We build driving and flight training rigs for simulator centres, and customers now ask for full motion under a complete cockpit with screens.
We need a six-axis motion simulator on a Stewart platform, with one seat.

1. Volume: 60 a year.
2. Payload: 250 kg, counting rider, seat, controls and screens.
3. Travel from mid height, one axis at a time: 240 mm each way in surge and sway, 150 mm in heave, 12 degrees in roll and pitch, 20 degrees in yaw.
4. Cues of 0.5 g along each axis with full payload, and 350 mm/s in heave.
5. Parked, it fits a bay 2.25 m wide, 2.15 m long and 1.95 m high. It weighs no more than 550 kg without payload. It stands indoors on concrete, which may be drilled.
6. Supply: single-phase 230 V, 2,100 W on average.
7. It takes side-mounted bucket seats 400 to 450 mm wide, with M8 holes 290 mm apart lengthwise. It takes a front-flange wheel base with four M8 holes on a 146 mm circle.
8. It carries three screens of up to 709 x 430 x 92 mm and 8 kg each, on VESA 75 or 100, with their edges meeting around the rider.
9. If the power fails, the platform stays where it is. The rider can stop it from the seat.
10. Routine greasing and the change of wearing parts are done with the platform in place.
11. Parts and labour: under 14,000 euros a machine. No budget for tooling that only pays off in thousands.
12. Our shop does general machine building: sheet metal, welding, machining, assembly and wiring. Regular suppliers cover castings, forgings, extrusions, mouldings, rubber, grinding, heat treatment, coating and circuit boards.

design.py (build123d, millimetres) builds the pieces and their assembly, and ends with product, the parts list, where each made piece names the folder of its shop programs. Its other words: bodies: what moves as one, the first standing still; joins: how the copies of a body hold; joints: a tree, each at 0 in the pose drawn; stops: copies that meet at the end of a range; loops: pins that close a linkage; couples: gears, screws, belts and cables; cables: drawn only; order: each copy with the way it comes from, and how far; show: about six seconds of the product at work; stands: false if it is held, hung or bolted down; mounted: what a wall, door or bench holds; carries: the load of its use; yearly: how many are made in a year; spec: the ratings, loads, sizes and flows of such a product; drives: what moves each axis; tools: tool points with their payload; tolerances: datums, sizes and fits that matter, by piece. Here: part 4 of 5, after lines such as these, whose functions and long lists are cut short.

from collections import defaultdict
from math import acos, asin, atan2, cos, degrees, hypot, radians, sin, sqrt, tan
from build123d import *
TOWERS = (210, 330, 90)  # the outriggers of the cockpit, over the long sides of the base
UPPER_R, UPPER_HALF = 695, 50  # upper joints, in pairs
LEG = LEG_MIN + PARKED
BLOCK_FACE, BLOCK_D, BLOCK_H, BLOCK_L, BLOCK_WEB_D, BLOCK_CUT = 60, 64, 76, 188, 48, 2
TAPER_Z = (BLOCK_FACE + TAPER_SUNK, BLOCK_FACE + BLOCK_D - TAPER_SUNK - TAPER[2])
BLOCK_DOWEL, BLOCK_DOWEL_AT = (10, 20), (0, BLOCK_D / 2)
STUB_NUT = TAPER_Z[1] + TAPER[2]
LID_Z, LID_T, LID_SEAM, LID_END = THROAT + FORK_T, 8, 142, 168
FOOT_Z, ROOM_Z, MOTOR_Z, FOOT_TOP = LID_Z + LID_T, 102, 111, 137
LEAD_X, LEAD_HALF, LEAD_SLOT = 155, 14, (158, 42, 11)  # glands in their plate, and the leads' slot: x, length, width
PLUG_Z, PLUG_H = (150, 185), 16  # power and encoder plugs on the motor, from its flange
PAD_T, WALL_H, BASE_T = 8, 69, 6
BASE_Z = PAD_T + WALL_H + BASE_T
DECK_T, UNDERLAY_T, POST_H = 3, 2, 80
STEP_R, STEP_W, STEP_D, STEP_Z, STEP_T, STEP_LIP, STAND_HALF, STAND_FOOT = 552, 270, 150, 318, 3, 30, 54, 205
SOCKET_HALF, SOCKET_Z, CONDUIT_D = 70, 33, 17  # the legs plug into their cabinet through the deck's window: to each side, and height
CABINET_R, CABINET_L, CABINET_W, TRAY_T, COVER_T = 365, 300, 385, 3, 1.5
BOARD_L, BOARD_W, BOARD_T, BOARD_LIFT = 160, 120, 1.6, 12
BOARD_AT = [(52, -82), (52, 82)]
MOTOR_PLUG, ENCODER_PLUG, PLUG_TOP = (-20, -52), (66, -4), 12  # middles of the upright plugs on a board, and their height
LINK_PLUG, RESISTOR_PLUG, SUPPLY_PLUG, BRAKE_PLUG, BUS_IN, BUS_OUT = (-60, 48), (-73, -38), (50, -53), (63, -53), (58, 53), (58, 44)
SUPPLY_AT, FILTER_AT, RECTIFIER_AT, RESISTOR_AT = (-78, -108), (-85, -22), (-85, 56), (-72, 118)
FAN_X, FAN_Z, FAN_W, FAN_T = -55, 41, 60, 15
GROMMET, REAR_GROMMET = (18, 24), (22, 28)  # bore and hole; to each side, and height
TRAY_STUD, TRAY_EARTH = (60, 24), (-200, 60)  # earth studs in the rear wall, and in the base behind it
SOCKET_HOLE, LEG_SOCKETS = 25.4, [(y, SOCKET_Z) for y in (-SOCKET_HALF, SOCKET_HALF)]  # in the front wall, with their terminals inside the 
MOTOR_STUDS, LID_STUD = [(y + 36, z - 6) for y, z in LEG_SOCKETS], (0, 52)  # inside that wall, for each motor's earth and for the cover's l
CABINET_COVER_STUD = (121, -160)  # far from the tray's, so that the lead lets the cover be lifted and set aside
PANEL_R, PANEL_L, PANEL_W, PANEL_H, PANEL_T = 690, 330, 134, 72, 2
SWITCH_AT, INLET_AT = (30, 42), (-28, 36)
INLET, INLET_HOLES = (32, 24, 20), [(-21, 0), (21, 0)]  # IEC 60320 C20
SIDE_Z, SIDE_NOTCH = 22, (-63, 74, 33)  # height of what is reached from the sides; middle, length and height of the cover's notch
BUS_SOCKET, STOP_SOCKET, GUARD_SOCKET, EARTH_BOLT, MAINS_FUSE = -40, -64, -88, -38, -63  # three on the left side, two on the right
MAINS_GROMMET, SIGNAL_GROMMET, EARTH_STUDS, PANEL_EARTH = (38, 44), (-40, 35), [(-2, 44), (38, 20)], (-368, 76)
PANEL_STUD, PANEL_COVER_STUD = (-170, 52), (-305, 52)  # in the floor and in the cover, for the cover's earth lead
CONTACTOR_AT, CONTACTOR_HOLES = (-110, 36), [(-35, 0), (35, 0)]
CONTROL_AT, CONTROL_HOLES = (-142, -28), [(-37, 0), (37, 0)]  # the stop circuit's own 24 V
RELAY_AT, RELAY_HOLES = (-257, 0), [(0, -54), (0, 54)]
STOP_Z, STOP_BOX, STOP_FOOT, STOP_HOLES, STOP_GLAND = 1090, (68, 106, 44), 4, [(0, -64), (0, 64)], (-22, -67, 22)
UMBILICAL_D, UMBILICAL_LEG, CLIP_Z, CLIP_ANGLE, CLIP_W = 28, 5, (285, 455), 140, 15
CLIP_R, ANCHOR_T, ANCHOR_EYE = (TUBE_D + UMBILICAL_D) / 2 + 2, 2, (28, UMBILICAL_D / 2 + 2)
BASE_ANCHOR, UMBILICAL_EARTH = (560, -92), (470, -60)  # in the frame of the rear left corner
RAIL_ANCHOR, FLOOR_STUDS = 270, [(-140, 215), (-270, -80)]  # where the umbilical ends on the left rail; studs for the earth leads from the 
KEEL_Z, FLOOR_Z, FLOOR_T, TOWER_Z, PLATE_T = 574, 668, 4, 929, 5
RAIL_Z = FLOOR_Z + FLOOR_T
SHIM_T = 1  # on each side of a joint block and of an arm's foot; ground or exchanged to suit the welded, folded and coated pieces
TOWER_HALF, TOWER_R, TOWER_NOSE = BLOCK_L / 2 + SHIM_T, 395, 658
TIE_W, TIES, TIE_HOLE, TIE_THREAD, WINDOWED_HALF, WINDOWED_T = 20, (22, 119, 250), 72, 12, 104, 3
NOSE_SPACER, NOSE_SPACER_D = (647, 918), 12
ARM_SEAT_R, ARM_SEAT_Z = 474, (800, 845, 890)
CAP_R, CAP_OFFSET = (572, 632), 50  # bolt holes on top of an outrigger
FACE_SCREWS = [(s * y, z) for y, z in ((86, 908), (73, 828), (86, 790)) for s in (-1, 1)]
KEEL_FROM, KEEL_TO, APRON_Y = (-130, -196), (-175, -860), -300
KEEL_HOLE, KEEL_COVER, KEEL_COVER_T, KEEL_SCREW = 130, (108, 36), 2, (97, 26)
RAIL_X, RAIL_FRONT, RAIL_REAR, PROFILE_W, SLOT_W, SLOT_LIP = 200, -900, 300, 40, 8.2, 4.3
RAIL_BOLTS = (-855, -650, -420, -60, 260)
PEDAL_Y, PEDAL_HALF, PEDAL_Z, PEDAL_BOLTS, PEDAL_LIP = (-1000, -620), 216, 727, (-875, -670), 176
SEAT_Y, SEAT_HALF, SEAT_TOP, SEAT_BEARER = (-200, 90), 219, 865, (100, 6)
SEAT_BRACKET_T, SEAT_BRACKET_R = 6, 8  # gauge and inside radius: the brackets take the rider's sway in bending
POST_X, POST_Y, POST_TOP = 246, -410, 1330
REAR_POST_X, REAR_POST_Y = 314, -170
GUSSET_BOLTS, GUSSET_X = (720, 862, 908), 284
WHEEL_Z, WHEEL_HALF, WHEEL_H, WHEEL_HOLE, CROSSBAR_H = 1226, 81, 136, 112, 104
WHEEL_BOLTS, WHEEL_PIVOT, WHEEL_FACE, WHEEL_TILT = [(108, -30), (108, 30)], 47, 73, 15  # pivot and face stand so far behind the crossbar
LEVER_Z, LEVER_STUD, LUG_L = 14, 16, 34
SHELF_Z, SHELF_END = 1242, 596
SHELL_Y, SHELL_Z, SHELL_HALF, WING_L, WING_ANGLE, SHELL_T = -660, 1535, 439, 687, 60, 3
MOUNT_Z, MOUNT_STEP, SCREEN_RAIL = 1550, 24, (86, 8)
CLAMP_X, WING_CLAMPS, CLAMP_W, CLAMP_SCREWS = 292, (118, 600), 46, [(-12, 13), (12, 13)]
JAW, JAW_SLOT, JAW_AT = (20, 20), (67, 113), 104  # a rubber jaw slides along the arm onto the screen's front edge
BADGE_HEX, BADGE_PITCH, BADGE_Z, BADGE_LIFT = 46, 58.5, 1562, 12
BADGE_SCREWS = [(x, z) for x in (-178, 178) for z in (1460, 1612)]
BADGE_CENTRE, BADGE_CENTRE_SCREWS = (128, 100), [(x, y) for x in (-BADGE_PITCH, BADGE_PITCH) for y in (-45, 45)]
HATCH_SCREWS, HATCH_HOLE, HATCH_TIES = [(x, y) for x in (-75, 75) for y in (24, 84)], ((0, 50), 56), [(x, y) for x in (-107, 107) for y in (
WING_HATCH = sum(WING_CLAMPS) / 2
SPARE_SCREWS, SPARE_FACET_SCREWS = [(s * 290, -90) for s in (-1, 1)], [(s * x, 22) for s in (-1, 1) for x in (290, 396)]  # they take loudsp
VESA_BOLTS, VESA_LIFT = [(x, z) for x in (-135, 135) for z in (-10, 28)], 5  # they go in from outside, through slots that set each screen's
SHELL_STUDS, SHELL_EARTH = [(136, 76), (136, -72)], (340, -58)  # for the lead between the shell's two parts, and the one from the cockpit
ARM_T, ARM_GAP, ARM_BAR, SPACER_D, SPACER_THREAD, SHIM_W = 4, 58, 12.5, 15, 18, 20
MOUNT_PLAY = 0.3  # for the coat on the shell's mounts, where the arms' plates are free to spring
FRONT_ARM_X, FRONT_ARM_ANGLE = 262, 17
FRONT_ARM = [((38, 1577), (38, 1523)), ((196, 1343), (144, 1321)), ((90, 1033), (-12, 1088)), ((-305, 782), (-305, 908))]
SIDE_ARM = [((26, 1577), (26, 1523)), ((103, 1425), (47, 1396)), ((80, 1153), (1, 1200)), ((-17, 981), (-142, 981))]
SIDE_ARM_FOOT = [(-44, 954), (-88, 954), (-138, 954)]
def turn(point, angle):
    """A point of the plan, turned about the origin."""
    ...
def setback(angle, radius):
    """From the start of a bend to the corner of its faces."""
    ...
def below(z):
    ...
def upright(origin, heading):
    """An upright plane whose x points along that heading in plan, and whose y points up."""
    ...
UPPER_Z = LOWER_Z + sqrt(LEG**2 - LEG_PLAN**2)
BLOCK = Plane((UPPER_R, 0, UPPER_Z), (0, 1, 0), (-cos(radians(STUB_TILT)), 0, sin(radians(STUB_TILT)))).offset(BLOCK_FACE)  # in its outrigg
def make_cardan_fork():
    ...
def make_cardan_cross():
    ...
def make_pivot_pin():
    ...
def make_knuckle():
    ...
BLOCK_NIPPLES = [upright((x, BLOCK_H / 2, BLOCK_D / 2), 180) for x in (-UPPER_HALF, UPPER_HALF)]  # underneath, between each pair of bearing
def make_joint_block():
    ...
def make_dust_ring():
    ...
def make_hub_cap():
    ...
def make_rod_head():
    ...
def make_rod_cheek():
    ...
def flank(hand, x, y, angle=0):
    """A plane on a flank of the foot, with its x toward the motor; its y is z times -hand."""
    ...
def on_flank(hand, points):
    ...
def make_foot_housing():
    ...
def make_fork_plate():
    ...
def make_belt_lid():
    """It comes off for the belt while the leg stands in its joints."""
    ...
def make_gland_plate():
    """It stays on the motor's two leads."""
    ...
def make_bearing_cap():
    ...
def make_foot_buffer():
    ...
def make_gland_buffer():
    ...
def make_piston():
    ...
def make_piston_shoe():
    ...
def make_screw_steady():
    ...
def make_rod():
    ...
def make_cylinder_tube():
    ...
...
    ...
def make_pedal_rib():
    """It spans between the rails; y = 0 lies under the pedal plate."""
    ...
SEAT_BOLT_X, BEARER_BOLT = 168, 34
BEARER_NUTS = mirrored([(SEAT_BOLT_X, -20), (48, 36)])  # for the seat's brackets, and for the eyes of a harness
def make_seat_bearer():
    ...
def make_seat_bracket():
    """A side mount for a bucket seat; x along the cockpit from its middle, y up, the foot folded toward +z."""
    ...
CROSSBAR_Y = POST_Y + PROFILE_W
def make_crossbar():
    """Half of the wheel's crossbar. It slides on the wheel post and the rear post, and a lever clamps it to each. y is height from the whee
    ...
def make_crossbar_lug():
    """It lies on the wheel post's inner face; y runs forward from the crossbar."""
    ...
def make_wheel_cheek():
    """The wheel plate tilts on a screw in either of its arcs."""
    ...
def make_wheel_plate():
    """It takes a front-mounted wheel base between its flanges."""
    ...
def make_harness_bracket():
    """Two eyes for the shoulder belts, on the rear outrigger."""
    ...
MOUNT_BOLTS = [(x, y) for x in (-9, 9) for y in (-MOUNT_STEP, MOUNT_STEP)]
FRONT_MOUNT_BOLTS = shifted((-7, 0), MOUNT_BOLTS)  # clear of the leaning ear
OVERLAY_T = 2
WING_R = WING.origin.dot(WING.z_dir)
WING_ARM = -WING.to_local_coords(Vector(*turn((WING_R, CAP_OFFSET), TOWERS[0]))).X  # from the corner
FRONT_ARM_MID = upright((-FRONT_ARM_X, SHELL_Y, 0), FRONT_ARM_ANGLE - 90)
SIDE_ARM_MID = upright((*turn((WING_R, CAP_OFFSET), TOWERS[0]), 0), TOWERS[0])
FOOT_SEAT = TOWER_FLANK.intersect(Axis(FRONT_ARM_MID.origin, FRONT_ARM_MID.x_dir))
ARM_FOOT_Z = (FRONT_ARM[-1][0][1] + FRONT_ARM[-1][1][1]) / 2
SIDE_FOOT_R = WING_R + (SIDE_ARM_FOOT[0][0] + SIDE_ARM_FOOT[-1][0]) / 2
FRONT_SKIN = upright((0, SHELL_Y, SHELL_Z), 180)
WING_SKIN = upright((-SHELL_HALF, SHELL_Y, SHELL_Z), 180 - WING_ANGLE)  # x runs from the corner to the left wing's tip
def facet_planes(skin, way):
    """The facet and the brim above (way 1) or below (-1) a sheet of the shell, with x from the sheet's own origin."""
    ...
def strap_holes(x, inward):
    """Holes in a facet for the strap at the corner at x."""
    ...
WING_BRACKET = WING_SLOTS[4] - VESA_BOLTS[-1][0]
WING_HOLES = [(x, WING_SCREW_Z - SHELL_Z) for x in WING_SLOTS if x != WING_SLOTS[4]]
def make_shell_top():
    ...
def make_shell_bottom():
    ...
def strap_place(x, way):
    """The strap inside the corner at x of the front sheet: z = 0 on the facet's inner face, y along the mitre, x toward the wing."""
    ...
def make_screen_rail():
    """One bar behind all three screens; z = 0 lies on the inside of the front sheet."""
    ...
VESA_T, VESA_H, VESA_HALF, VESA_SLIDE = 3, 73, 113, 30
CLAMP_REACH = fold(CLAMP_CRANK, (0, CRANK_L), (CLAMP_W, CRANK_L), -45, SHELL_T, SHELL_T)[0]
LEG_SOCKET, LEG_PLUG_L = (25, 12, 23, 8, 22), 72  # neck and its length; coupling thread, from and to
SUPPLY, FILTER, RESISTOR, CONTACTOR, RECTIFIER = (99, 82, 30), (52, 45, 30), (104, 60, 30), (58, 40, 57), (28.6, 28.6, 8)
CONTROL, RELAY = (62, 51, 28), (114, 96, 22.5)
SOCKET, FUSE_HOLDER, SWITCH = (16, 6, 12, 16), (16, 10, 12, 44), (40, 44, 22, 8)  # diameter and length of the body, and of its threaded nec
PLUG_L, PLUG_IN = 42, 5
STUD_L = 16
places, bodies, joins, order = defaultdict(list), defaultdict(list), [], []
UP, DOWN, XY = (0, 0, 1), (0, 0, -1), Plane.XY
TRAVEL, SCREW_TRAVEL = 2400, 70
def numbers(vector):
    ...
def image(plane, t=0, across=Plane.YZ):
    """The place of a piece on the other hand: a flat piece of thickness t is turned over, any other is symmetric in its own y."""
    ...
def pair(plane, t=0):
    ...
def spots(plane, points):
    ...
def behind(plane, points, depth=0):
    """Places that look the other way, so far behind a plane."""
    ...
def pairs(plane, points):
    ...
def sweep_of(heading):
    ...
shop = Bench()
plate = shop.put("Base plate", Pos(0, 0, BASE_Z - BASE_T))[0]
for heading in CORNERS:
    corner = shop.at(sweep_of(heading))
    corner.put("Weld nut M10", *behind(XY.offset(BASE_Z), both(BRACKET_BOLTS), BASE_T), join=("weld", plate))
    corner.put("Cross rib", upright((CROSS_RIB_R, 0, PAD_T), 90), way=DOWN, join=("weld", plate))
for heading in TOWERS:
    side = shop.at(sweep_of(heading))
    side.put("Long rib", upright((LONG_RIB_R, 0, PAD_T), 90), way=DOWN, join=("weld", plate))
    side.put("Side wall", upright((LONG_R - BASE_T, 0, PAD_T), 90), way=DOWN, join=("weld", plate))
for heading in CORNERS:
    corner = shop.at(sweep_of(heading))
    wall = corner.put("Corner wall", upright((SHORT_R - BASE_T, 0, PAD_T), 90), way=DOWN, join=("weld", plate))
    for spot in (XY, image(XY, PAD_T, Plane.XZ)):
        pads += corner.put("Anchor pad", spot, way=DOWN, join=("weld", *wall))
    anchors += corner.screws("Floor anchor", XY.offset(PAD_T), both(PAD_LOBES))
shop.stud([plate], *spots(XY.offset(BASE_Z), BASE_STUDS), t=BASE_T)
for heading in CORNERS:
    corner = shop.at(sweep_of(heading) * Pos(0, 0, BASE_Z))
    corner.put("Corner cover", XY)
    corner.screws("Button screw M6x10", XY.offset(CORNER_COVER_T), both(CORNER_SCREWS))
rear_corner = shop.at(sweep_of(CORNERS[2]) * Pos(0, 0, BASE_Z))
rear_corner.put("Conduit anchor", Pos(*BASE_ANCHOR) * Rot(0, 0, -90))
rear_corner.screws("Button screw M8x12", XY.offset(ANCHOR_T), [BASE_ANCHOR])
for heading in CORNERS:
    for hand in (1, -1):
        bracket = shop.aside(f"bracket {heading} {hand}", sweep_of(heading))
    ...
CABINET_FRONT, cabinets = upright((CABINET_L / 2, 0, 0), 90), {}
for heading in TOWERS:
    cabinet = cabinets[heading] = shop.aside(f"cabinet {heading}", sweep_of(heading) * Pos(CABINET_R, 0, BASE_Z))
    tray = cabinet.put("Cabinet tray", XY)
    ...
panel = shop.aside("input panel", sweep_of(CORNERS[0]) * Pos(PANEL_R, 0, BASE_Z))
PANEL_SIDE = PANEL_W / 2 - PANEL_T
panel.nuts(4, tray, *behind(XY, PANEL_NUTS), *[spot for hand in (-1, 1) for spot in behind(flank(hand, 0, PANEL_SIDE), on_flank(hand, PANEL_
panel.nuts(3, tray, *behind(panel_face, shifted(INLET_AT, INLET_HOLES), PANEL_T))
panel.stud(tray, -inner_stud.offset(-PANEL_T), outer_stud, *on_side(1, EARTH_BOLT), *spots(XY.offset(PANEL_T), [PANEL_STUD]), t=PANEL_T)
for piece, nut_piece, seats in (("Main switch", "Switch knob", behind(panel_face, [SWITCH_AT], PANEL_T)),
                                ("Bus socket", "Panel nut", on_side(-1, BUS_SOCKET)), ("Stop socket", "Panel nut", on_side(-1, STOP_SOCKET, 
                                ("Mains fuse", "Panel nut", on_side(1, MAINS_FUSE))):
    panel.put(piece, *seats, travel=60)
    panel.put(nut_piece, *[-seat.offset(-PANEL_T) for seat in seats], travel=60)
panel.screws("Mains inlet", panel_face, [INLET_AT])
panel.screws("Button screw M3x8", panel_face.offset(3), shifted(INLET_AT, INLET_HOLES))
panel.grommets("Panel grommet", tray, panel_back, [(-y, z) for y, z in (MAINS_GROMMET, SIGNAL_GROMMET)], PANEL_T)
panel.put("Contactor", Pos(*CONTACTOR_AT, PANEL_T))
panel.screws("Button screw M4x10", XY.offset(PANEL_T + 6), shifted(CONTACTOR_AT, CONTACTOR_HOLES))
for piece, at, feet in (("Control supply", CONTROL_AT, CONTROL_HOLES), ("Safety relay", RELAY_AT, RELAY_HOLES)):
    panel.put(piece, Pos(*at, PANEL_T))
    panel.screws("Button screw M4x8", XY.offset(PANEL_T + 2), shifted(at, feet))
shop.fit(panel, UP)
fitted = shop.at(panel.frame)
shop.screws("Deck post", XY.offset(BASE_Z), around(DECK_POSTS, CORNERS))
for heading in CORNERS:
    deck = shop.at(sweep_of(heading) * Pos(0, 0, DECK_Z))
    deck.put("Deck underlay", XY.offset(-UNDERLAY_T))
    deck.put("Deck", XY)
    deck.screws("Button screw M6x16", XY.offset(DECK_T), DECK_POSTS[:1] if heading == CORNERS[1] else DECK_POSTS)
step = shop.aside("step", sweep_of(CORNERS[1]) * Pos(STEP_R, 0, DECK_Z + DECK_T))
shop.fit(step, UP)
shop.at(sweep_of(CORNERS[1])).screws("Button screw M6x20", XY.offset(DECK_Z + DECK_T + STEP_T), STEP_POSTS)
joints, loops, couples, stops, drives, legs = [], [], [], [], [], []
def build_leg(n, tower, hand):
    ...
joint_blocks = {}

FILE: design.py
for k, heading in enumerate(TOWERS):
    for hand, n in ((1, 2 * k + 1), (-1, 2 * k + 2)):
        build_leg(n, heading, hand)
    block = shop.aside(f"joint block {heading}", sweep_of(heading) * BLOCK.location, "platform")
    housing = joint_blocks[heading] = block.put("Joint block", XY)
    for x, n in ((UPPER_HALF, 2 * k + 1), (-UPPER_HALF, 2 * k + 2)):
        for z, way in zip(TAPER_Z, (DOWN, UP)):
            rings = block.unit(way, ("Taper bearing cup", Pos(x, 0, z - BLOCK_FACE), "platform"), ("Taper bearing cone", Pos(x, 0, z - BLOCK_FACE), f"knuckle {n}"))
            joins.append([rings[0], *housing, "press"])
        block.put("Dust ring", Pos(x, 0, 0), way=DOWN, join=("press", *housing))
    block.put("Grease nipple", *BLOCK_NIPPLES)
    shop.fit(block, block.way(UP))
    for x, n in ((UPPER_HALF, 2 * k + 1), (-UPPER_HALF, 2 * k + 2)):
        shop.at(block.frame).put("Lock nut M30", Pos(x, 0, STUB_NUT - BLOCK_FACE), body=f"knuckle {n}")
        shop.at(block.frame, "platform").put("Hub cap", Pos(x, 0, BLOCK_D), travel=60, join=("press", *housing))

# ---- Cockpit, built aside on its welded frame
cockpit = shop.aside("cockpit", body="platform")
floor = cockpit.put("Floor plate", Pos(0, 0, FLOOR_Z))
cockpit.stud(floor, *spots(XY.offset(RAIL_Z), FLOOR_STUDS), t=FLOOR_T)
tower_sides = {heading: cockpit.at(sweep_of(heading)).put("Tower side", upright((0, TOWER_OUT, 0), 0), upright((0, -TOWER_HALF, 0), 0), way=DOWN, join=("weld", *floor)) for heading in TOWERS}
ARM_SEATS, front_sides = [(-ARM_SEAT_R, z) for z in ARM_SEAT_Z], (tower_sides[TOWERS[0]][0], tower_sides[TOWERS[1]][1])
for spot in behind(TOWER_FLANK, ARM_SEATS, PLATE_T):
    for face, side in zip(pair(spot), front_sides):
        cockpit.put("Weld nut M8", face, way=UP, join=("weld", side))
keels = [cockpit.put("Keel", spot, way=DOWN, join=("weld", *floor, side))[0] for spot, side in zip(pair(KEEL, PLATE_T), front_sides)]
apron = cockpit.put("Apron", upright((0, APRON_Y + PLATE_T, 0), 0), way=DOWN, join=("weld", *floor, *keels))
keel_plate = cockpit.put("Keel plate", Pos(0, 0, KEEL_Z - FLOOR_T), way=DOWN, join=("weld", *[copy for copies in tower_sides.values() for copy in copies], *keels, *apron))
for heading, hand in zip(TOWERS, (1, -1, 0)):
    top = cockpit.aside(f"tower cap {heading}", sweep_of(heading))
    cap = top.put("Tower cap", XY)
    joins.extend([*cap, other, "weld"] for other in (*tower_sides[heading], *floor, *keel_plate))
    top.put("Weld nut M8", *behind(XY.offset(TOWER_Z), [(x, hand * CAP_OFFSET) for x in CAP_R]), join=("weld", *cap))
    if not hand:
        top.nuts(6, cap, *behind(upright((TOWER_R, 0, 0), 270), FACE_SCREWS))
    cockpit.fit(top, UP)
gusset = upright((0, POST_FRONT, 0), 0)
cockpit.put("Post gusset", *pair(gusset, PLATE_T), way=UP, join=("weld", *floor))
cockpit.put("Keel cover", XY.offset(KEEL_Z - FLOOR_T - KEEL_COVER_T), way=DOWN)
cockpit.put("Button screw M5x8", *behind(XY.offset(KEEL_Z - FLOOR_T), KEEL_SCREWS, KEEL_COVER_T))


def slot_bolts(bench, screw, faces, grip, way):
    """Slot nuts slid in from the profile's end; returns the step that screws into them."""
    bench.put("Slot nut", *[face.offset(-SLOT_LIP) for face in faces], way=way)
    return lambda: bench.put(screw, *[face.offset(grip) for face in faces])


RAIL_TOP, FRONT, REAR = RAIL_Z + PROFILE_W, (0, -1, 0), (0, 1, 0)
PEDAL_LIFT = PEDAL_Z - RAIL_TOP
cockpit.put("Floor rail", *pair(upright((RAIL_X, RAIL_FRONT, RAIL_Z + PROFILE_W / 2), 180)), way=UP)
slot_bolts(cockpit, "Cap screw M8x14", pairs(below(RAIL_Z), [(RAIL_X, -y) for y in RAIL_BOLTS]), FLOOR_T, FRONT)()
bolt_bearers = slot_bolts(cockpit, "Cap screw M8x16", pairs(XY.offset(RAIL_TOP), [(RAIL_X, SEAT_Y[0] - BEARER_BOLT - 20), (RAIL_X, SEAT_Y[1] + BEARER_BOLT + 20)]), SEAT_BEARER[1], FRONT)
bolt_pedals = slot_bolts(cockpit, "Cap screw M8x30", pairs(XY.offset(RAIL_TOP), [(RAIL_X, y) for y in PEDAL_BOLTS]), PEDAL_LIFT + PLATE_T, FRONT)
anchor_seat = Plane((-RAIL_X, RAIL_ANCHOR, RAIL_TOP), (-1, 0, 0), UP)
bolt_anchor = slot_bolts(cockpit, "Button screw M8x12", [anchor_seat], ANCHOR_T, REAR)
cockpit.put("Conduit anchor", anchor_seat)
bolt_anchor()
cockpit.put("Front plate", upright((0, RAIL_FRONT, RAIL_Z), 0))
cockpit.put("Button screw M8x20", *pair(upright((RAIL_X, RAIL_FRONT - PLATE_T, RAIL_Z + PROFILE_W / 2), 0)))
for k, spot in enumerate((Pos(0, SEAT_Y[0] - 20, RAIL_TOP) * Rot(0, 0, 180), Pos(0, SEAT_Y[1] + 20, RAIL_TOP))):
    bearer = cockpit.aside(f"seat bearer {k}", spot)
    bearer.put("Weld nut M8", *behind(XY, BEARER_NUTS), join=("weld", *bearer.put("Seat bearer", XY)))
    cockpit.fit(bearer, UP)
bolt_bearers()
cockpit.put("Seat bracket", *[upright((s * SEAT_HALF, sum(SEAT_Y) / 2, RAIL_TOP + SEAT_BEARER[1]), -s * 90) for s in (-1, 1)], way=UP)
cockpit.screws("Button screw M8x20", XY.offset(RAIL_TOP + SEAT_BEARER[1] + SEAT_BRACKET_T), mirrored([(SEAT_BOLT_X, y) for y in SEAT_Y]))
cockpit.screws("Pedal spacer", XY.offset(RAIL_TOP), mirrored([(RAIL_X, y) for y in PEDAL_BOLTS]))
pedals = cockpit.aside("pedal plate", Pos(0, 0, PEDAL_Z))
pedals.put("Pedal rib", *[upright((0, y + PLATE_T / 2, 0), 0) for y in PEDAL_BOLTS], way=DOWN, join=("weld", *pedals.put("Pedal plate", XY)))
cockpit.fit(pedals, UP)
bolt_pedals()

cockpit.screws("Wheel post", XY.offset(RAIL_Z), mirrored([(POST_X, POST_Y)]))
cockpit.screws("Rear post", XY.offset(RAIL_Z), mirrored([(REAR_POST_X, REAR_POST_Y)]))
cockpit.put("Cap screw M8x20", *pairs(below(FLOOR_Z), [(x, -y) for x, y in POST_FEET]))
slot_bolts(cockpit, "Cap screw M8x16", pairs(gusset, [(POST_X, z) for z in GUSSET_BOLTS]), PLATE_T, UP)()

# ---- The rider's stop button, the side shelf and the wheel mount, all in the posts' slots
stop_seat = upright((-REAR_POST_X, REAR_POST_Y + PROFILE_W / 2, STOP_Z), 180)
bolt_stop = slot_bolts(cockpit, "Button screw M8x14, nylon patch", spots(stop_seat, STOP_HOLES), STOP_FOOT, UP)  # liquid thread lock would crack its case
cockpit.put("Stop button", stop_seat)
bolt_stop()
shelf = cockpit.aside("side shelf", upright((-REAR_POST_X - PROFILE_W / 2, REAR_POST_Y, SHELF_Z), 270).location)
shelf.put("Side shelf", XY)
shelf.put("Button screw M8x20", below(-SLOT_LIP))  # its head slides down the post's slot, and a key draws it tight through the post
cockpit.fit(shelf, UP)
crossbar = upright((0, CROSSBAR_Y, WHEEL_Z), 180)
lever_seats = [upright((POST_X - PROFILE_W / 2, CROSSBAR_Y - PROFILE_W / 2, WHEEL_Z + LEVER_Z), 270), upright((REAR_POST_X - PROFILE_W / 2, REAR_POST_Y, WHEEL_Z), 270)]
cockpit.put("Slot nut", *[face.offset(-SLOT_LIP) for seat in lever_seats for face in pair(seat)], way=UP)
lug = Plane((PROFILE_W / 2 - POST_X, CROSSBAR_Y, WHEEL_Z - CROSSBAR_H / 2), UP, (1, 0, 0))
for k, (bar_place, lug_place) in enumerate(zip(pair(crossbar), pair(lug, PLATE_T))):
    half_bar = cockpit.aside(f"crossbar {k}")
    half_bar.put("Crossbar lug", lug_place, way=FRONT, join=("weld", *half_bar.put("Crossbar", bar_place)))
    cockpit.fit(half_bar, UP)
cockpit.put("Clamp lever", *[face for seat in lever_seats for face in pair(Plane(seat.offset(PLATE_T).location * Rot(0, 0, -80)))], travel=30)
cradle = cockpit.aside("wheel cradle", crossbar.location)
pivots = [face for _, y in WHEEL_BOLTS for face in pair(Plane((WHEEL_HALF, y, WHEEL_PIVOT), UP, (1, 0, 0)))]
cradle.put("Weld nut M8", *[-face.offset(-PLATE_T) for face in pivots], way=DOWN, join=("weld", *cradle.put("Wheel plate", below(WHEEL_FACE))))
for k, spot in enumerate(pair(XY.offset(PLATE_T))):
    cheek = cradle.aside(f"wheel cheek {k}", spot.location)
    cheek.screws("Weld nut M8", XY.offset(PLATE_T), WHEEL_BOLTS, join=("weld", *cheek.put("Wheel cheek", XY)))
    cradle.fit(cheek, spot.x_dir)
cradle.put("Cap screw M8x16", *[face.offset(PLATE_T) for face in pivots])
cockpit.fit(cradle, REAR)
cockpit.screws("Button screw M8x16", -crossbar, mirrored(WHEEL_BOLTS))

# ---- The cockpit is lowered onto the three joint blocks
shop.fit(cockpit, UP)
cockpit = shop.at(Location(), "platform")
for heading in TOWERS:
    tower = cockpit.at(sweep_of(heading))
    between_legs = [tower.way(v) for v in (SLOPE_FACE.z_dir * 40, (0, 0, -330), (TRAVEL, 0, 0))]
    tower.put("Tower tie", *TIE_PLACES, path=between_legs)
    tower.put("Nose spacer", upright((NOSE_SPACER[0], BLOCK_L / 2, NOSE_SPACER[1]), 0), way=(1, 0, 0))
    tower.put("Tower shim", upright((0, TOWER_HALF, 0), 0), upright((0, -BLOCK_L / 2, 0), 0), path=[tower.way(SLOPE_FACE.z_dir * 36), tower.way(SLOPE_FACE.y_dir * -420), between_legs[2]])
    for hand in (-1, 1):
        side = flank(hand, 0, TOWER_OUT)
        tower.screws("Dowel 10x20", side.offset(-BLOCK_DOWEL[1]), on_flank(hand, [DOWEL_HOLE]), travel=30, join=("press", *joint_blocks[heading]))
        tower.screws("Cap screw M10x25", side, on_flank(hand, BLOCK_HOLES))
        tower.screws("Button screw M8x16", side, on_flank(hand, TIE_BOLTS))
        tower.screws("Button screw M6x20", side, on_flank(hand, [NOSE_SPACER]))
    tower.put("Windowed plate", SLOPE_FACE, path=between_legs)
    tower.screws("Button screw M6x16", SLOPE_FACE.offset(WINDOWED_T), [(x, y) for x in (-TIE_HOLE, TIE_HOLE) for y in TIES], path=between_legs)
tower = cockpit.at(sweep_of(TOWERS[2]))
tower.put("Tower face", upright((TOWER_R - PLATE_T, 0, 0), 270), way=UP)
tower.screws("Button screw M6x12", upright((TOWER_R - PLATE_T - WINDOWED_T, 0, 0), 270), FACE_SCREWS)
tower.put("Harness bracket", Pos(sum(CAP_R) / 2, 0, TOWER_Z + PLATE_T))
tower.screws("Button screw M8x14", XY.offset(TOWER_Z + PLATE_T + STEP_T), [(x, 0) for x in CAP_R])

# ---- Screen shell, built aside on its rail
shell = shop.aside("shell", body="platform")
WING_SKIN_RIGHT = upright((SHELL_HALF, SHELL_Y, SHELL_Z), 180 + WING_ANGLE)
rise = MOUNT_Z - SHELL_Z


def on_both(planes):
    return [p for plane in planes for p in pair(plane)]


def fit_clevis(bench, piece, spot, middle, bolts, play):
    """A channel between an arm's plates, with press nuts inside its ears; bolts lie on the arm's middle plane."""
    channel = bench.aside(f"{piece.lower()} {len(places[piece])}")
    channel.nuts(6, channel.put(piece, spot), *[face.offset(ARM_T - (ARM_GAP - play) / 2) for at in spots(middle, bolts) for face in (at, -at)])
    bench.fit(channel, spot.z_dir)


def both_arms(middle):
    return middle, Plane(image(middle).origin, image(middle).x_dir, -image(middle).z_dir)


shell.put("Screen rail", FRONT_SKIN.location * Pos(0, rise, SHELL_T))
for piece, way in (("Shell top", 1), ("Shell bottom", -1)):
    front = shell.aside(piece.lower())
    sheet = front.put(piece, FRONT_SKIN)
    facet, brim, face = (plane.offset(SHELL_T) for plane in (*facet_planes(FRONT_SKIN, way), FRONT_SKIN))
    badge_seats = spots(face, [(x, z - SHELL_Z) for x, z in BADGE_SCREWS if (z - SHELL_Z) * way > 0])
    front.nuts(5, sheet, *spots(brim, mirrored(shifted((CLAMP_X, 0), CLAMP_SCREWS))), *badge_seats)
    if way < 0:
        spares = spots(face, SPARE_SCREWS) + spots(facet, SPARE_FACET_SCREWS)
        front.nuts(5, sheet, *spots(facet, HATCH_SCREWS), *spares)
        front.put("Button screw M5x8", *[-seat.offset(-SHELL_T) for seat in spares])
    front.stud(sheet, *spots(face, [p for p in (*SHELL_STUDS, SHELL_EARTH) if p[1] * way > 0]), t=SHELL_T)
    shell.fit(front, FRONT)
for piece, skin, hand in (("Shell wing", WING_SKIN, 1), ("Shell wing right", WING_SKIN_RIGHT, -1)):
    wing = shell.aside(piece.lower())
    seats = [spot for way in (1, -1) for x in WING_CLAMPS for spot in spots(facet_planes(skin, way)[1].offset(SHELL_T), shifted((hand * way * x, 0), CLAMP_SCREWS))]
    wing.nuts(5, wing.put(piece, skin), *seats, *spots(facet_planes(skin, -1)[0].offset(SHELL_T), shifted((-hand * WING_HATCH, 0), HATCH_SCREWS)))
    shell.fit(wing, -skin.z_dir)
for skin, spot in zip((WING_SKIN, WING_SKIN_RIGHT), pair(WING_SKIN.offset(-OVERLAY_T), OVERLAY_T)):
    shell.put("Wing overlay", spot, way=-skin.z_dir)
shell.put("Button screw M6x12", *on_both(behind(WING_SKIN, WING_HOLES, OVERLAY_T)))
front_mount, side_mount = behind(FRONT_SKIN, [(FRONT_ARM_X, rise)])[0], behind(WING_SKIN, [(WING_ARM, rise)], OVERLAY_T)[0]
for piece, mount, bolts, middle, stations in (("Front arm mount", front_mount, FRONT_MOUNT_BOLTS, FRONT_ARM_MID, FRONT_ARM), ("Side arm mount", side_mount, MOUNT_BOLTS, SIDE_ARM_MID, SIDE_ARM)):
    for spot, mid in zip(pair(mount), both_arms(middle)):
        fit_clevis(shell, piece, spot, mid, stations[0], MOUNT_PLAY)
    shell.put("Button screw M6x16", *pairs(mount.offset(ARM_T), bolts))
for way in (1, -1):
    front_facet, front_brim = facet_planes(FRONT_SKIN, way)
    wing_facet, wing_brim = facet_planes(WING_SKIN, way)
    strap_bolts = on_both(behind(front_facet, [(way * x, y) for x, y in strap_holes(SHELL_HALF, -1)]) + behind(wing_facet, [(way * x, y) for x, y in strap_holes(0, 1)]))
    for x in (SHELL_HALF, -SHELL_HALF):
        strap = shell.aside(f"corner strap {way} {x}")
        strap.nuts(5, strap.put("Corner strap", strap_place(x, way)[0]), *[-face.offset(-2 * SHELL_T) for face in strap_bolts if face.origin.X * x * FRONT_SKIN.x_dir.X > 0])
        shell.fit(strap, REAR)
    shell.put("Button screw M5x8", *strap_bolts)
    seats = spots(front_brim, [(way * CLAMP_X, 0)]) + spots(wing_brim, [(way * x, 0) for x in WING_CLAMPS])
    seats = on_both([-seat for seat in seats])
    seats = [seat if seat.y_dir.dot(Vector(0, 200, 0) - Vector(seat.origin.X, seat.origin.Y)) > 0 else Plane(seat.origin, -seat.x_dir, seat.z_dir) for seat in seats]
    shell.put("Screen clamp", *seats)
    shell.put("Button screw M5x8", *[spot for seat in seats for spot in spots(seat.offset(SHELL_T), CLAMP_SCREWS)])
    jaws = [Plane(seat.location * CLAMP_REACH.location * Pos(CLAMP_W / 2, JAW_AT)) for seat in seats]
    shell.put("Clamp jaw", *[-jaw for jaw in jaws], travel=30)
    shell.put("Button screw M5x8", *[jaw.offset(SHELL_T) for jaw in jaws])
for skin, hand, outside in ((FRONT_SKIN, 0, 0), (WING_SKIN, 1, OVERLAY_T), (WING_SKIN_RIGHT, -1, OVERLAY_T)):
    hatch = spots(facet_planes(skin, -1)[0], [(-hand * WING_HATCH, 0)])[0]
    shell.put("Shell hatch", hatch.offset(-OVERLAY_T), way=-hatch.z_dir)
    shell.put("Button screw M5x8", *behind(hatch, HATCH_SCREWS, OVERLAY_T))
    hat = shell.aside(f"screen bracket {hand}", skin.location * Pos(hand * WING_BRACKET, 0, SHELL_T + SCREEN_RAIL[1]))
    hat.nuts(6, hat.put("Screen bracket", XY), *spots(XY.offset(VESA_T), VESA_BOLTS))
    shell.fit(hat, skin.z_dir)
    shell.put("Button screw M6x20", *behind(skin, shifted((hand * WING_BRACKET, 0), VESA_BOLTS), outside))

# ---- Arms: two plates on red spacers
front_foot = Plane(FOOT_SEAT + Vector(0, 0, ARM_FOOT_Z), TOWER_FLANK.x_dir, TOWER_FLANK.z_dir)
for spot in pair(front_foot):
    cockpit.put("Front arm foot", spot, path=[numbers(spot.z_dir * 12), [0, 0, TRAVEL]])
cockpit.put("Cap screw M8x16", *pairs(TOWER_FLANK.offset(ARM_T), ARM_SEATS))
for heading, hand, mid in zip(TOWERS, (1, -1), both_arms(SIDE_ARM_MID)):
    tower = cockpit.at(sweep_of(heading) * Pos(0, hand * CAP_OFFSET, TOWER_Z + PLATE_T))
    fit_clevis(cockpit, "Side arm foot", Plane(tower.frame * Pos(SIDE_FOOT_R, 0, 0) * Rot(0, 0, -90)), mid, SIDE_ARM_FOOT, 2 * SHIM_T)
    tower.screws("Cap screw M8x16", XY.offset(ARM_T), [(x, 0) for x in CAP_R])


def arm_faces(middle, points, out):
    """Places for screws on both faces of an arm."""
    return [face.offset(out) for spot in spots(middle, points) for face in (spot, -spot)]


arms = []
for piece, middle, stations in (("Front arm", FRONT_ARM_MID, FRONT_ARM), ("Side arm", SIDE_ARM_MID, SIDE_ARM)):
    for hand, mid in enumerate(both_arms(middle)):
        arm = shop.aside(f"{piece} {hand}".lower(), body="platform")
        free = [p for two in stations[1:(3 if piece == "Front arm" else 4)] for p in two]
        arm.put(piece, mid.offset(-ARM_GAP / 2 - ARM_T))
        arm.screws("Arm spacer", mid.offset(-ARM_GAP / 2), [p for two in stations[1:] for p in two])
        arm.put(piece, mid.offset(ARM_GAP / 2))
        arm.put("Button screw M6x20", *arm_faces(mid, free, ARM_GAP / 2 + ARM_T))
        cockpit.fit(arm, UP)
        if piece == "Front arm":
            cockpit.put("Front foot shim", mid.offset(ARM_GAP / 2 + ARM_T), mid.offset(-ARM_GAP / 2 - ARM_T - SHIM_T), way=UP, travel=170)
            cockpit.put("Button screw M6x20", *arm_faces(mid, stations[-1], ARM_GAP / 2 + 2 * ARM_T + SHIM_T))
        else:
            cockpit.put("Side foot shim", mid.offset(ARM_GAP / 2 - SHIM_T), mid.offset(-ARM_GAP / 2), way=mid.x_dir, travel=200)
            cockpit.put("Button screw M6x16", *arm_faces(mid, SIDE_ARM_FOOT, ARM_GAP / 2 + ARM_T))
        arms.append((mid, stations[0]))
cockpit.fit(shell, UP)
for mid, bolts in arms:
    cockpit.put("Button screw M6x12", *arm_faces(mid, bolts, ARM_GAP / 2 + ARM_T))
badge = upright((0, SHELL_Y, 0), 0)
cockpit.screws("Badge spacer", badge, BADGE_SCREWS)
cockpit.screws("Badge plate", badge.offset(BADGE_LIFT), [(0, BADGE_Z)])
cockpit.screws("Cap screw M5x20", badge.offset(BADGE_LIFT + SHELL_T), BADGE_SCREWS)
cockpit.screws("Badge centre", badge.offset(BADGE_LIFT + SHELL_T), [(0, BADGE_Z)])
cockpit.screws("Button screw M3x8", badge.offset(BADGE_LIFT + SHELL_T + OVERLAY_T), shifted((0, BADGE_Z), BADGE_CENTRE_SCREWS))

# ---------------------------------------------------------------- cables

def run(bench, points, radius):
    """A cable's way along straight lines, with its corners bent to a radius."""
    points = [Vector(p) for p in points]
    ways = [(b - a).normalized() for a, b in zip(points, points[1:])]
    marks = [(points[0], ways[0])]
    for corner, before, after in zip(points[1:], ways, ways[1:]):
        back = setback(before.get_angle(after), radius)
        marks += [(corner - before * back, before), (corner + after * back, after)]
    marks.append((points[-1], ways[-1]))
    return [[bench.body, bench.point(*p), bench.way(v)] for k, (p, v) in enumerate(marks) if not k or (p - marks[k - 1][0]).length > 1]

def hop(bench, a, b, top, radius):
    """From one upright terminal to another."""
    return run(bench, [a, (*a[:2], top), (*b[:2], top), b], radius)


def back(way):
    return [[body, p, [-v for v in along]] for body, p, along in reversed(way)]


def cable(d, *ways, finish="black rubber"):
    cables.append({"d": d, "finish": finish, "through": [mark for way in ways for mark in way]})


def plug(board, at):
    """The top of a plug on a drive board, in its cabinet."""
    return tuple((board_place(BOARD_AT[board]) * Pos(*at, BOARD_T + PLUG_TOP)).position)


# Supply rails
#   230 V AC, 16 A: inlet, fuse T16A, main switch, contactor, then 3 x 1.5 mm2 to each cabinet's fused filter.
#     The servos are sized for thrust. The controller holds their power together to 2.1 kW, and to 3.2 kVA in a cue; one leg's peak thrust, at low speed, takes 0.5 kW.
#   Earth: inlet to the panel's stud; from there a lead to the base, which has a stud for each cabinet and for the umbilical's 6 mm2 lead.
#     That ends on the cockpit's floor, and another goes on to the shell. The bolt on the panel's side takes the building's 10 mm2 lead.
#     Inside each cabinet and the panel, the cover and each leg's socket have a lead to a stud of their own on the tray.
#   325 V DC, 7 A a cabinet: rectifier to both drive boards, 2 x 1 mm2. Each board bleeds its link to under 60 V within 80 s, and a neon lamp glows till then;
#     wait two minutes after switching off before a cover is opened or a leg unplugged.
#   24 V DC, 2.2 A a cabinet, earthed: power supply to the safe side of both boards and to the fan, 2 x 0.5 mm2. Each board makes 5 V 0.5 A from it,
#     and through a reinforced converter 15 V 0.6 A for its live side, which makes its own 5 V and 3.3 V.
#   24 V DC, 0.65 A, earthed: control supply, ahead of the contactor, to the safety relay, the contactor's coil and the stop lines.
# Loads
#   Servo n, 4.5 A rated and 13.5 A peak: IGBT module of drive board n, 18 A plug, leg socket, motor cable 4 x 0.75 mm2.
#   Brake n, 24 V 0.5 A: switch on the safe side of drive board n, a pair of 0.25 mm2 in the motor cable. It closes when the power or the STO line is off.
#   Encoder n, 5 V 0.1 A: RS-485 port on the safe side of drive board n, two screened pairs. Each start checks its zero against the lower buffer, at low thrust.
#   Braking resistor, 68 ohm: chopper of each cabinet's second board; its thermal fuse opens if the chopper sticks. Fan, 24 V 0.06 A: straight from the power supply.
#   Stop button: two channels and the reset button, 8 x 0.25 mm2 through the umbilical to the safety relay. The second stop socket lies in series with it,
#     for a helper's button or a guard, and is bridged without one. A stop drops the RUN line at once, and the drives ramp down; 0.5 s later the STO line and
#     the contactor drop. The relay watches the contactor's mirror contact, and nothing starts again, also after a power cut, until reset is pressed.
#   Motion controller, outside: CAN from the bus socket, then with RUN and STO in one cable through all six boards. The stop sockets don't take its plug.
#   The umbilical is split, and also takes the user's screen, wheel and pedal leads.
cables = []
MOTOR_CABLE, ENCODER_CABLE, MAINS_CABLE, WIRE, CORE_D = 8, 6, 7, 4, 3
WRAP_Z, WRAP_LOW, WRAP_R = -10, (780, 490, 2), 60  # where the spiral wrap begins on the leg, its lowest point beside the base, and its bend at the plug
STUD_TIP, WALL_TIP = STUD_L - BASE_T, CABINET_L / 2 - STUD_L
SOCKET_BACK, LANE, LEAD_Z = CABINET_L / 2 - LEG_SOCKET[1], CABINET_COVER_STUD[0], SOCKET_Z + 5  # the leads' lane lies between the boards and the front wall


def core(bench, colour, *points):
    cable(CORE_D, run(bench, points, 3 * CORE_D + 0.2), finish=f"{colour} rubber")


for leg, tower, hand in legs:
    side, cabinet, board = shop.at(sweep_of(tower) * Pos(0, 0, BASE_Z)), cabinets[tower], hand > 0
    socket_y, plug_r = LEG_SOCKETS[board][0], CABINET_R + CABINET_L / 2 + LEG_PLUG_L

    def wrap(across, into):
        """The loop from the foot of the leg to its plug; across is how far a lead lies from its middle."""
        lying = run(side, [(x, hand * y, z + across) for x, y, z in (WRAP_LOW, (plug_r + WRAP_R, SOCKET_HALF, SOCKET_Z), (plug_r - into, SOCKET_HALF, SOCKET_Z))], WRAP_R)
        return [[leg.body, leg.point(LEAD_X, across, WRAP_Z), leg.way(DOWN)], *lying]

    cable(CONDUIT_D, wrap(0, 10), finish="dark grey plastic")
    for d, y, plug_z, across, colour in ((MOTOR_CABLE, -LEAD_HALF, PLUG_Z[0], -3.5, "black"), (ENCODER_CABLE, LEAD_HALF, PLUG_Z[1], 4, "dark grey")):
        cable(d, run(leg, [(LEAD_SLOT[0], y, MOTOR_Z + plug_z - 30), (LEAD_SLOT[0], y, ROOM_Z - 6), (LEAD_X, y, FOOT_Z + 8), (LEAD_X, y, LID_Z - 26)], 30), wrap(across, 14), finish=f"{colour} rubber")
    for at, aside, colour in ((MOTOR_PLUG, -6, "black"), (ENCODER_PLUG, 0, "dark grey")):
        end = plug(board, at)
        cable(WIRE, run(cabinet, [(SOCKET_BACK, socket_y + aside, LEAD_Z), (LANE, socket_y + aside, LEAD_Z), (*end[:2], LEAD_Z), end], 3 * WIRE + 0.2), finish=f"{colour} rubber")
    end, (stud_y, stud_z) = plug(board, BRAKE_PLUG), MOTOR_STUDS[board]
    core(cabinet, "blue", (SOCKET_BACK, socket_y + 6, LEAD_Z), (LANE + 3, socket_y + 6, LEAD_Z), (LANE + 3, end[1], LEAD_Z), (*end[:2], LEAD_Z), end)
    core(cabinet, "green", (SOCKET_BACK, socket_y, stud_z), (LANE, socket_y, stud_z), (LANE, stud_y, stud_z), (WALL_TIP, stud_y, stud_z))

FILTER_TOP, SUPPLY_TOP, CORE_R = TRAY_T + FILTER[2], TRAY_T + SUPPLY[2], 3 * WIRE + 1
REAR_WALL, BUS_Y, GROMMET_Z = -CABINET_L / 2, REAR_GROMMET[0], REAR_GROMMET[1]
bus_in, bus_out = {}, {}
for k, (heading, cabinet) in enumerate(cabinets.items()):
    blades = [(RECTIFIER_AT[0] + x, RECTIFIER_AT[1] + y, TRAY_T + RECTIFIER[2] + 11) for x, y in ((-9, -9), (9, -9), (9, 9))]
    cable(WIRE, hop(cabinet, (FILTER_AT[0] - 9, FILTER_AT[1] + 12, FILTER_TOP), blades[0], 50, CORE_R), finish="brown rubber")
    cable(WIRE, hop(cabinet, (FILTER_AT[0], FILTER_AT[1] - 12, FILTER_TOP), (FILTER_AT[0], SUPPLY_AT[1] + 32, SUPPLY_TOP), 50, CORE_R), finish="brown rubber")
    cable(WIRE, hop(cabinet, plug(1, RESISTOR_PLUG), (RESISTOR_AT[0] + 30, RESISTOR_AT[1], TRAY_T + RESISTOR[2]), 62, CORE_R), finish="white rubber")
    for board in (0, 1):
        cable(WIRE, hop(cabinet, blades[1 + board], plug(board, LINK_PLUG), 68, CORE_R), finish="red rubber")
        cable(WIRE, hop(cabinet, (SUPPLY_AT[0] + 40, SUPPLY_AT[1] + 22 + 10 * board, SUPPLY_TOP), plug(board, SUPPLY_PLUG), 62, CORE_R), finish="blue rubber")
    for back_off, colour in ((10, "red"), (13, "black")):
        fan_end = (FAN_X + FAN_W / 2 - back_off, CABINET_W / 2 - TRAY_T - FAN_T, FAN_Z + FAN_W / 2 - 2)
        cable(1.6, run(cabinet, [(fan_end[0], SUPPLY_AT[1] + 10, SUPPLY_TOP), (fan_end[0], SUPPLY_AT[1] + 10, fan_end[2]), fan_end], CORE_R), finish=f"{colour} rubber")
    cable(WIRE, hop(cabinet, plug(0, BUS_OUT), plug(1, BUS_IN), 50, CORE_R), finish="purple rubber")
    for bus, y, end in ((bus_in, BUS_Y - 3, plug(0, BUS_IN)), (bus_out, BUS_Y + 3, plug(1, BUS_OUT))):
        bus[heading] = run(cabinet, [(REAR_WALL - 40, y, GROMMET_Z), (-40, y, GROMMET_Z), (-40, y, 55), (*end[:2], 55), end], CORE_R)
    y, z = MAINS_GROMMET[0] + (4, -4, 0)[k], MAINS_GROMMET[1] + (-2.3, -2.3, 4.6)[k]
    cable(MAINS_CABLE, run(panel, [(CONTACTOR_AT[0] - CONTACTOR[0] / 2, y, z), (-PANEL_L - 50, y, z), (-PANEL_L - 140, 34 + 9 * k, GROMMET_Z), (-PANEL_R + 130, 34 + 9 * k, GROMMET_Z)], 60),
          run(cabinet, [(REAR_WALL - 70, -BUS_Y, GROMMET_Z), (FILTER_AT[0] - FILTER[0] / 2, -BUS_Y, GROMMET_Z)], 0))

signal_y, signal_z = SIGNAL_GROMMET[0], SIGNAL_GROMMET[1] + 3
neck_y, neck_z, RELAY_TOP, CONTROL_TOP = SOCKET[3] - PANEL_SIDE - 4, SIDE_Z + SOCKET[2] / 2, PANEL_T + RELAY[2], PANEL_T + CONTROL[2]
cable(WIRE, run(panel, [(RELAY_AT[0] - 38, signal_y, RELAY_TOP), (RELAY_AT[0] - 38, signal_y, signal_z), (-PANEL_L - 60, signal_y, signal_z), (-PANEL_R + 150, signal_y - 4, GROMMET_Z)], CORE_R),
      bus_in[TOWERS[0]], finish="purple rubber")
for first, second in ((TOWERS[0], TOWERS[2]), (TOWERS[2], TOWERS[1])):
    cable(WIRE, back(bus_out[first]), bus_in[second], finish="purple rubber")

switch_end, inlet_end, (inlet_y, inlet_z) = -PANEL_T - SWITCH[1], -INLET[2], INLET_AT
fuse_end = PANEL_SIDE - FUSE_HOLDER[3]
core(panel, "brown", (inlet_end, inlet_y + 8, inlet_z + 4), (MAINS_FUSE, inlet_y + 8, inlet_z + 4), (MAINS_FUSE, 5, SIDE_Z), (MAINS_FUSE, fuse_end, SIDE_Z))
core(panel, "brown", (MAINS_FUSE, SWITCH_AT[0], neck_z), (MAINS_FUSE, *SWITCH_AT), (switch_end, *SWITCH_AT))
core(panel, "blue", (inlet_end, inlet_y - 8, inlet_z + 8), (-72, inlet_y - 8, 52), (-72, SWITCH_AT[0] - 12, 52), (switch_end, SWITCH_AT[0] - 12, 52))
for colour, y in (("brown", CONTACTOR_AT[1] + 4), ("blue", CONTACTOR_AT[1] - 4)):
    core(panel, colour, (switch_end, y, 52), (CONTACTOR_AT[0] + CONTACTOR[0] / 2, y, 52))
terminals = [(RELAY_AT[0] + 44, y, RELAY_TOP) for y in (-40, -28, -16, 0, 21)]
for k, (x, colour) in enumerate(((GUARD_SOCKET, "red"), (STOP_SOCKET, "red"), (BUS_SOCKET, "purple"))):
    cable(WIRE, hop(panel, (x, neck_y, neck_z), terminals[k], 46 + 6 * k, CORE_R), finish=f"{colour} rubber")
supply_in = (CONTROL_AT[0] + 22, CONTROL_AT[1] + 16)
cable(WIRE, run(panel, [(switch_end, 18, 44), (-62, 18, 44), (-80, supply_in[1], 44), (*supply_in, 44), (*supply_in, CONTROL_TOP)], CORE_R), finish="brown rubber")
cable(WIRE, hop(panel, (CONTROL_AT[0] - 22, supply_in[1], CONTROL_TOP), terminals[3], 44, CORE_R), finish="blue rubber")
cable(WIRE, run(panel, [terminals[4], (*terminals[4][:2], 38), (CONTACTOR_AT[0] - CONTACTOR[0] / 2, terminals[4][1], 38)], CORE_R), finish="red rubber")

core(panel, "green", (inlet_end, inlet_y, inlet_z - 8), (-45, inlet_y, inlet_z - 8), (-80, *EARTH_STUDS[0]), (STUD_L - PANEL_L, *EARTH_STUDS[0]))
core(panel, "green", (PANEL_T - STUD_L - PANEL_L, *EARTH_STUDS[1]), (PANEL_EARTH[0], *EARTH_STUDS[1]), (*PANEL_EARTH, EARTH_STUDS[1][1]), (*PANEL_EARTH, STUD_TIP))
for cabinet in cabinets.values():
    core(cabinet, "green", (REAR_WALL + TRAY_T - STUD_L, *TRAY_STUD), (*TRAY_EARTH, TRAY_STUD[1]), (*TRAY_EARTH, STUD_TIP))
    core(cabinet, "green", (*CABINET_COVER_STUD, POST_H - STUD_L), (*CABINET_COVER_STUD, LID_STUD[1]), (LANE, *LID_STUD), (WALL_TIP, *LID_STUD))
core(panel, "green", (*PANEL_STUD, STUD_L), (*PANEL_STUD, PANEL_H / 2), (*PANEL_COVER_STUD, PANEL_H / 2), (*PANEL_COVER_STUD, PANEL_H - STUD_L))
cable(CORE_D, hop(cockpit.at(FRONT_SKIN.location), *[(*at, STUD_L) for at in SHELL_STUDS], STUD_L + 12, CORE_R - 3), finish="green rubber")

# The umbilical rises along a rear leg, and makes a loop ahead of it that gives the leg's whole stroke
EARTH_LEAD, STOP_LEAD, LEAD_R, UMBILICAL_R = 5, 6, 19, 3 * UMBILICAL_D + 2
UMBILICAL_LOOP = [(-520, 650, 725), (-520, 420, 725)]
carrier = legs[UMBILICAL_LEG - 1][0]
base_y, clip_at = BASE_ANCHOR[1] - ANCHOR_EYE[0], turn((CLIP_R, 0), CLIP_ANGLE)
eye_x, _, eye_z = anchor_seat.from_local_coords((ANCHOR_EYE[0], 0, ANCHOR_EYE[1]))
loop = [*[carrier.point(*clip_at, z) for z in (CLIP_Z[0] - 15, CLIP_Z[1] + 165)], *UMBILICAL_LOOP, (eye_x, 420, eye_z), (eye_x, RAIL_ANCHOR - 24, eye_z)]
umbilical = [*run(rear_corner, [(BASE_ANCHOR[0] - 24, base_y, ANCHOR_EYE[1]), (715, base_y, ANCHOR_EYE[1]), (705, base_y - 15, 115)], UMBILICAL_R)[:3],
             *run(shop.at(Location(), carrier.body), loop, UMBILICAL_R)[:5], *run(cockpit, loop, UMBILICAL_R)[5:]]
cable(UMBILICAL_D, umbilical, finish="black plastic")
floor_tips = [(*at, FLOOR_Z + STUD_L) for at in FLOOR_STUDS]
cable(EARTH_LEAD, run(rear_corner, [(*UMBILICAL_EARTH, STUD_TIP), (*UMBILICAL_EARTH, 30), (505, base_y, ANCHOR_EYE[1]), (525, base_y, ANCHOR_EYE[1])], 15.5), umbilical,
      run(cockpit, [(eye_x, 240, eye_z), (eye_x, FLOOR_STUDS[0][1], eye_z), (*FLOOR_STUDS[0], eye_z), floor_tips[0]], LEAD_R), finish="green rubber")
plug_end, gland = -PANEL_SIDE - SOCKET[1] - PLUG_L, stop_seat.from_local_coords(STOP_GLAND)
cable(STOP_LEAD, run(panel, [(x, y, SIDE_Z) for x, y in ((STOP_SOCKET, plug_end), (STOP_SOCKET, -140), (-260, -140), (-400, -66), (-PANEL_R + 130, -60))], LEAD_R),
      run(rear_corner, [(130, 45, 12), (250, 45, 12), (430, base_y - 10, 12), (505, base_y, ANCHOR_EYE[1]), (525, base_y, ANCHOR_EYE[1])], LEAD_R), umbilical,
      run(cockpit, [(eye_x, 240, eye_z), (eye_x, 225, eye_z), (-226, 170, RAIL_Z + 5), (-226, -100, RAIL_Z + 5), (gland.X, gland.Y, RAIL_Z + 5), gland], LEAD_R))
left_tower, wing_y = cockpit.at(sweep_of(TOWERS[0])), -62
inner_chord = [(WING_R + out - 11, CAP_OFFSET, z + 5) for _, (out, z) in SIDE_ARM[:0:-1]]
cable(EARTH_LEAD, run(cockpit, [floor_tips[1], (*FLOOR_STUDS[1], 720)], 0),
      run(left_tower, [(300, -60, 760), (420, -55, 765), (480, CAP_OFFSET, 800), (480, CAP_OFFSET, 940), (inner_chord[0][0] - 22, CAP_OFFSET, 940), *inner_chord, (WING_R + 30, CAP_OFFSET, SHELL_Z + wing_y), (WING_R, CAP_OFFSET, SHELL_Z + wing_y)], LEAD_R),
      run(cockpit.at(WING_SKIN.location), [(WING_ARM, wing_y, 2), (WING_ARM, wing_y, 24), (70, wing_y, 24)], LEAD_R),
      run(cockpit.at(FRONT_SKIN.location), [(SHELL_HALF - 60, SHELL_EARTH[1], 36), (*SHELL_EARTH, 36), (*SHELL_EARTH, STUD_L)], LEAD_R), finish="green rubber")


# ---------------------------------------------------------------- show

MID_STROKE = 185  # height of the platform in use, over the parked one


def pose(seconds, surge=0, sway=0, heave=0, roll=0, pitch=0, yaw=0):
    """The six leg lengths that put the platform there."""
    move = Pos(sway, -surge, UPPER_Z + MID_STROKE + heave) * Rot(pitch, roll, yaw) * Pos(0, 0, -UPPER_Z)
    lengths = [((move * leg.frame * Pos(0, 0, LEG)).position - leg.frame.position).length for leg, _, _ in legs]
    return {"move": {f"leg {n}.slide": round(length - LEG, 1) for n, length in enumerate(lengths, 1)}, "seconds": seconds}


show = [pose(0.9), pose(0.7, surge=110, pitch=-7), pose(1, surge=-110, pitch=7), pose(0.9, sway=75, roll=-6, yaw=7), pose(1.1, sway=-75, roll=6, yaw=-7), pose(0.8, heave=135), pose(1.1, heave=-MID_STROKE)]

BLACK, SLATE, GREY, RED, BRIGHT = "#24272b paint", "#3a3e44 paint", "#59616b paint", "#d2203c paint", "zinc steel"
BLACK_ANODISED, SLATE_ANODISED, RED_ANODISED = (finish.replace("paint", "anodised aluminium") for finish in (BLACK, SLATE, RED))
S235, S355, DC01, C45 = "mild steel S235", "structural steel S355", "steel DC01", "steel C45"
AL5052, AL6061, AL6063 = "aluminium 5052-H32", "aluminium 6061-T6", "aluminium 6063-T6"
SERVO = "AC servo motor, 80 mm flange, 230 V 1.1 kW 3.5 N m 3000 rpm, with 24 V spring brake 6 N m and multi-turn absolute encoder"
BALL_SCREW = "rolled ball screw 25 x 10 with flange nut SFU2510, ends machined"
THRUST_BEARING = "sealed angular contact ball bearing 7204 B-2RS 20x47x14, one of a pair matched back to back (DB) for 400 N of preload"
TAPER_BEARING = "taper roller bearing 32006 X 30x55x17"


def made(name, material, finish, **more):
    return {"folder": name.lower().replace(" ", "_"), "material": material, "finish": finish, **more}


def bought(name, material, finish, grams, *threads, **more):
    return {"bought": name, "material": material, "finish": finish, "grams": grams, **({"threads": list(threads)} if threads else {}), **more}


def thread(male, d, pitch, z0, z1, at=(0, 0)):
    return {"male": male, "d": d, "pitch": pitch, "from": [*at, z0], "to": [*at, z1]}


def close_sizes(*features):
    return {"general": "ISO 2768-mK", "features": list(features)}


def held_faces(width, z, *more, across=(0,)):
    """The faces that set a cardan's end play."""
    return close_sizes(*[{"at": numbers((*turn((s * width / 2, 0), angle), z)), "place": 0.02} for angle in across for s in (-1, 1)], *more)


SOCKET_THREADS = thread(True, SOCKET[2], 1, 0, -SOCKET[3]), thread(False, SOCKET[2], 1, SOCKET[1], 0.5)

if __name__ == "__main__":

    def copies(name, piece):
        return [place * piece for place in places[name]]

    assembly = Compound(children=[
        *copies("Base plate", make_base_plate()),  # Base plate
        *copies("Cross rib", make_cross_rib()),  # Cross rib
        *copies("Long rib", make_long_rib()),  # Long rib
        *copies("Side wall", make_side_wall()),  # Side wall
        *copies("Corner wall", make_corner_wall()),  # Corner wall
        *copies("Anchor pad", make_anchor_pad()),  # Anchor pad
        *copies("Corner cover", make_corner_cover()),  # Corner cover
        *copies("Bracket foot", make_bracket_foot()),  # Bracket foot
        *copies("Bracket end", make_bracket_end()),  # Bracket end
        *copies("Bracket back", make_bracket_back()),  # Bracket back
        *copies("Bracket front", make_bracket_front()),  # Bracket front
        *copies("Bracket seat", make_bracket_seat()),  # Bracket seat
        *copies("Cabinet tray", make_cabinet_tray()),  # Cabinet tray
        *copies("Drive board", make_drive_board()),  # Drive board
        *copies("Cabinet cover", make_cabinet_cover()),  # Cabinet cover
        *copies("Panel tray", make_panel_tray()),  # Panel tray
        *copies("Panel cover", make_panel_cover()),  # Panel cover
        *copies("Deck underlay", make_deck_underlay()),  # Deck underlay
        *copies("Deck", make_deck()),  # Deck
        *copies("Step tread", make_step_tread()),  # Step tread
        *copies("Step stand", make_step_stand()),  # Step stand
        *copies("Cardan fork", make_cardan_fork()),  # Cardan fork
        *copies("Foot housing", make_foot_housing()),  # Foot housing
        *copies("Bearing cap", make_bearing_cap()),  # Bearing cap
        *copies("Foot buffer", make_foot_buffer()),  # Foot buffer
        *copies("Piston", make_piston()),  # Piston
        *copies("Piston shoe", make_piston_shoe()),  # Piston shoe
        *copies("Screw steady", make_screw_steady()),  # Screw steady
        *copies("Rod", make_rod()),  # Rod
        *copies("Cylinder tube", make_cylinder_tube()),  # Cylinder tube
        *copies("Tube flange", make_tube_flange()),  # Tube flange
        *copies("Rod gland", make_rod_gland()),  # Rod gland
        *copies("Gland buffer", make_gland_buffer()),  # Gland buffer
        *copies("Fork plate", make_fork_plate()),  # Fork plate
        *copies("Belt lid", make_belt_lid()),  # Belt lid
        *copies("Gland plate", make_gland_plate()),  # Gland plate
        *copies("Cardan cross", make_cardan_cross()),  # Cardan cross
        *copies("Pivot pin", make_pivot_pin()),  # Pivot pin
        *copies("Box side", make_box_side()),  # Box side
        *copies("Box bar", make_box_bar()),  # Box bar
        *copies("Box front", make_box_front()),  # Box front
        *copies("Box hood", make_box_hood()),  # Box hood
        *copies("Foot cheek", make_foot_cheek()),  # Foot cheek
        *copies("Foot cheek right", make_foot_cheek_right()),  # Foot cheek right
        *copies("Foot back", make_foot_back()),  # Foot back
        *copies("Rod head", make_rod_head()),  # Rod head
        *copies("Rod cheek", make_rod_cheek()),  # Rod cheek
        *copies("Knuckle", make_knuckle()),  # Knuckle
        *copies("Joint block", make_joint_block()),  # Joint block
        *copies("Dust ring", make_dust_ring()),  # Dust ring
        *copies("Hub cap", make_hub_cap()),  # Hub cap
        *copies("Floor plate", make_floor_plate()),  # Floor plate
        *copies("Tower side", make_tower_side()),  # Tower side
        *copies("Keel", make_keel()),  # Keel
        *copies("Apron", make_apron()),  # Apron
        *copies("Keel plate", make_keel_plate()),  # Keel plate
        *copies("Keel cover", make_keel_cover()),  # Keel cover
        *copies("Tower cap", make_tower_cap()),  # Tower cap
        *copies("Post gusset", make_post_gusset()),  # Post gusset
        *copies("Floor rail", make_floor_rail()),  # Floor rail
        *copies("Front plate", make_front_plate()),  # Front plate
        *copies("Seat bearer", make_seat_bearer()),  # Seat bearer
        *copies("Seat bracket", make_seat_bracket()),  # Seat bracket
        *copies("Pedal plate", make_pedal_plate()),  # Pedal plate
        *copies("Pedal rib", make_pedal_rib()),  # Pedal rib
        *copies("Wheel post", make_wheel_post()),  # Wheel post
        *copies("Rear post", make_rear_post()),  # Rear post
        *copies("Crossbar", make_crossbar()),  # Crossbar
        *copies("Crossbar lug", make_crossbar_lug()),  # Crossbar lug
        *copies("Side shelf", make_side_shelf()),  # Side shelf
        *copies("Wheel plate", make_wheel_plate()),  # Wheel plate
        *copies("Wheel cheek", make_wheel_cheek()),  # Wheel cheek
        *copies("Tower tie", make_tower_tie()),  # Tower tie
        *copies("Nose spacer", make_nose_spacer()),  # Nose spacer
        *copies("Tower shim", make_tower_shim()),  # Tower shim
        *copies("Windowed plate", make_windowed_plate()),  # Windowed plate
        *copies("Tower face", make_tower_face()),  # Tower face
        *copies("Harness bracket", make_harness_bracket()),  # Harness bracket
        *copies("Screen rail", make_screen_rail()),  # Screen rail
        *copies("Shell top", make_shell_top()),  # Shell top
        *copies("Shell bottom", make_shell_bottom()),  # Shell bottom
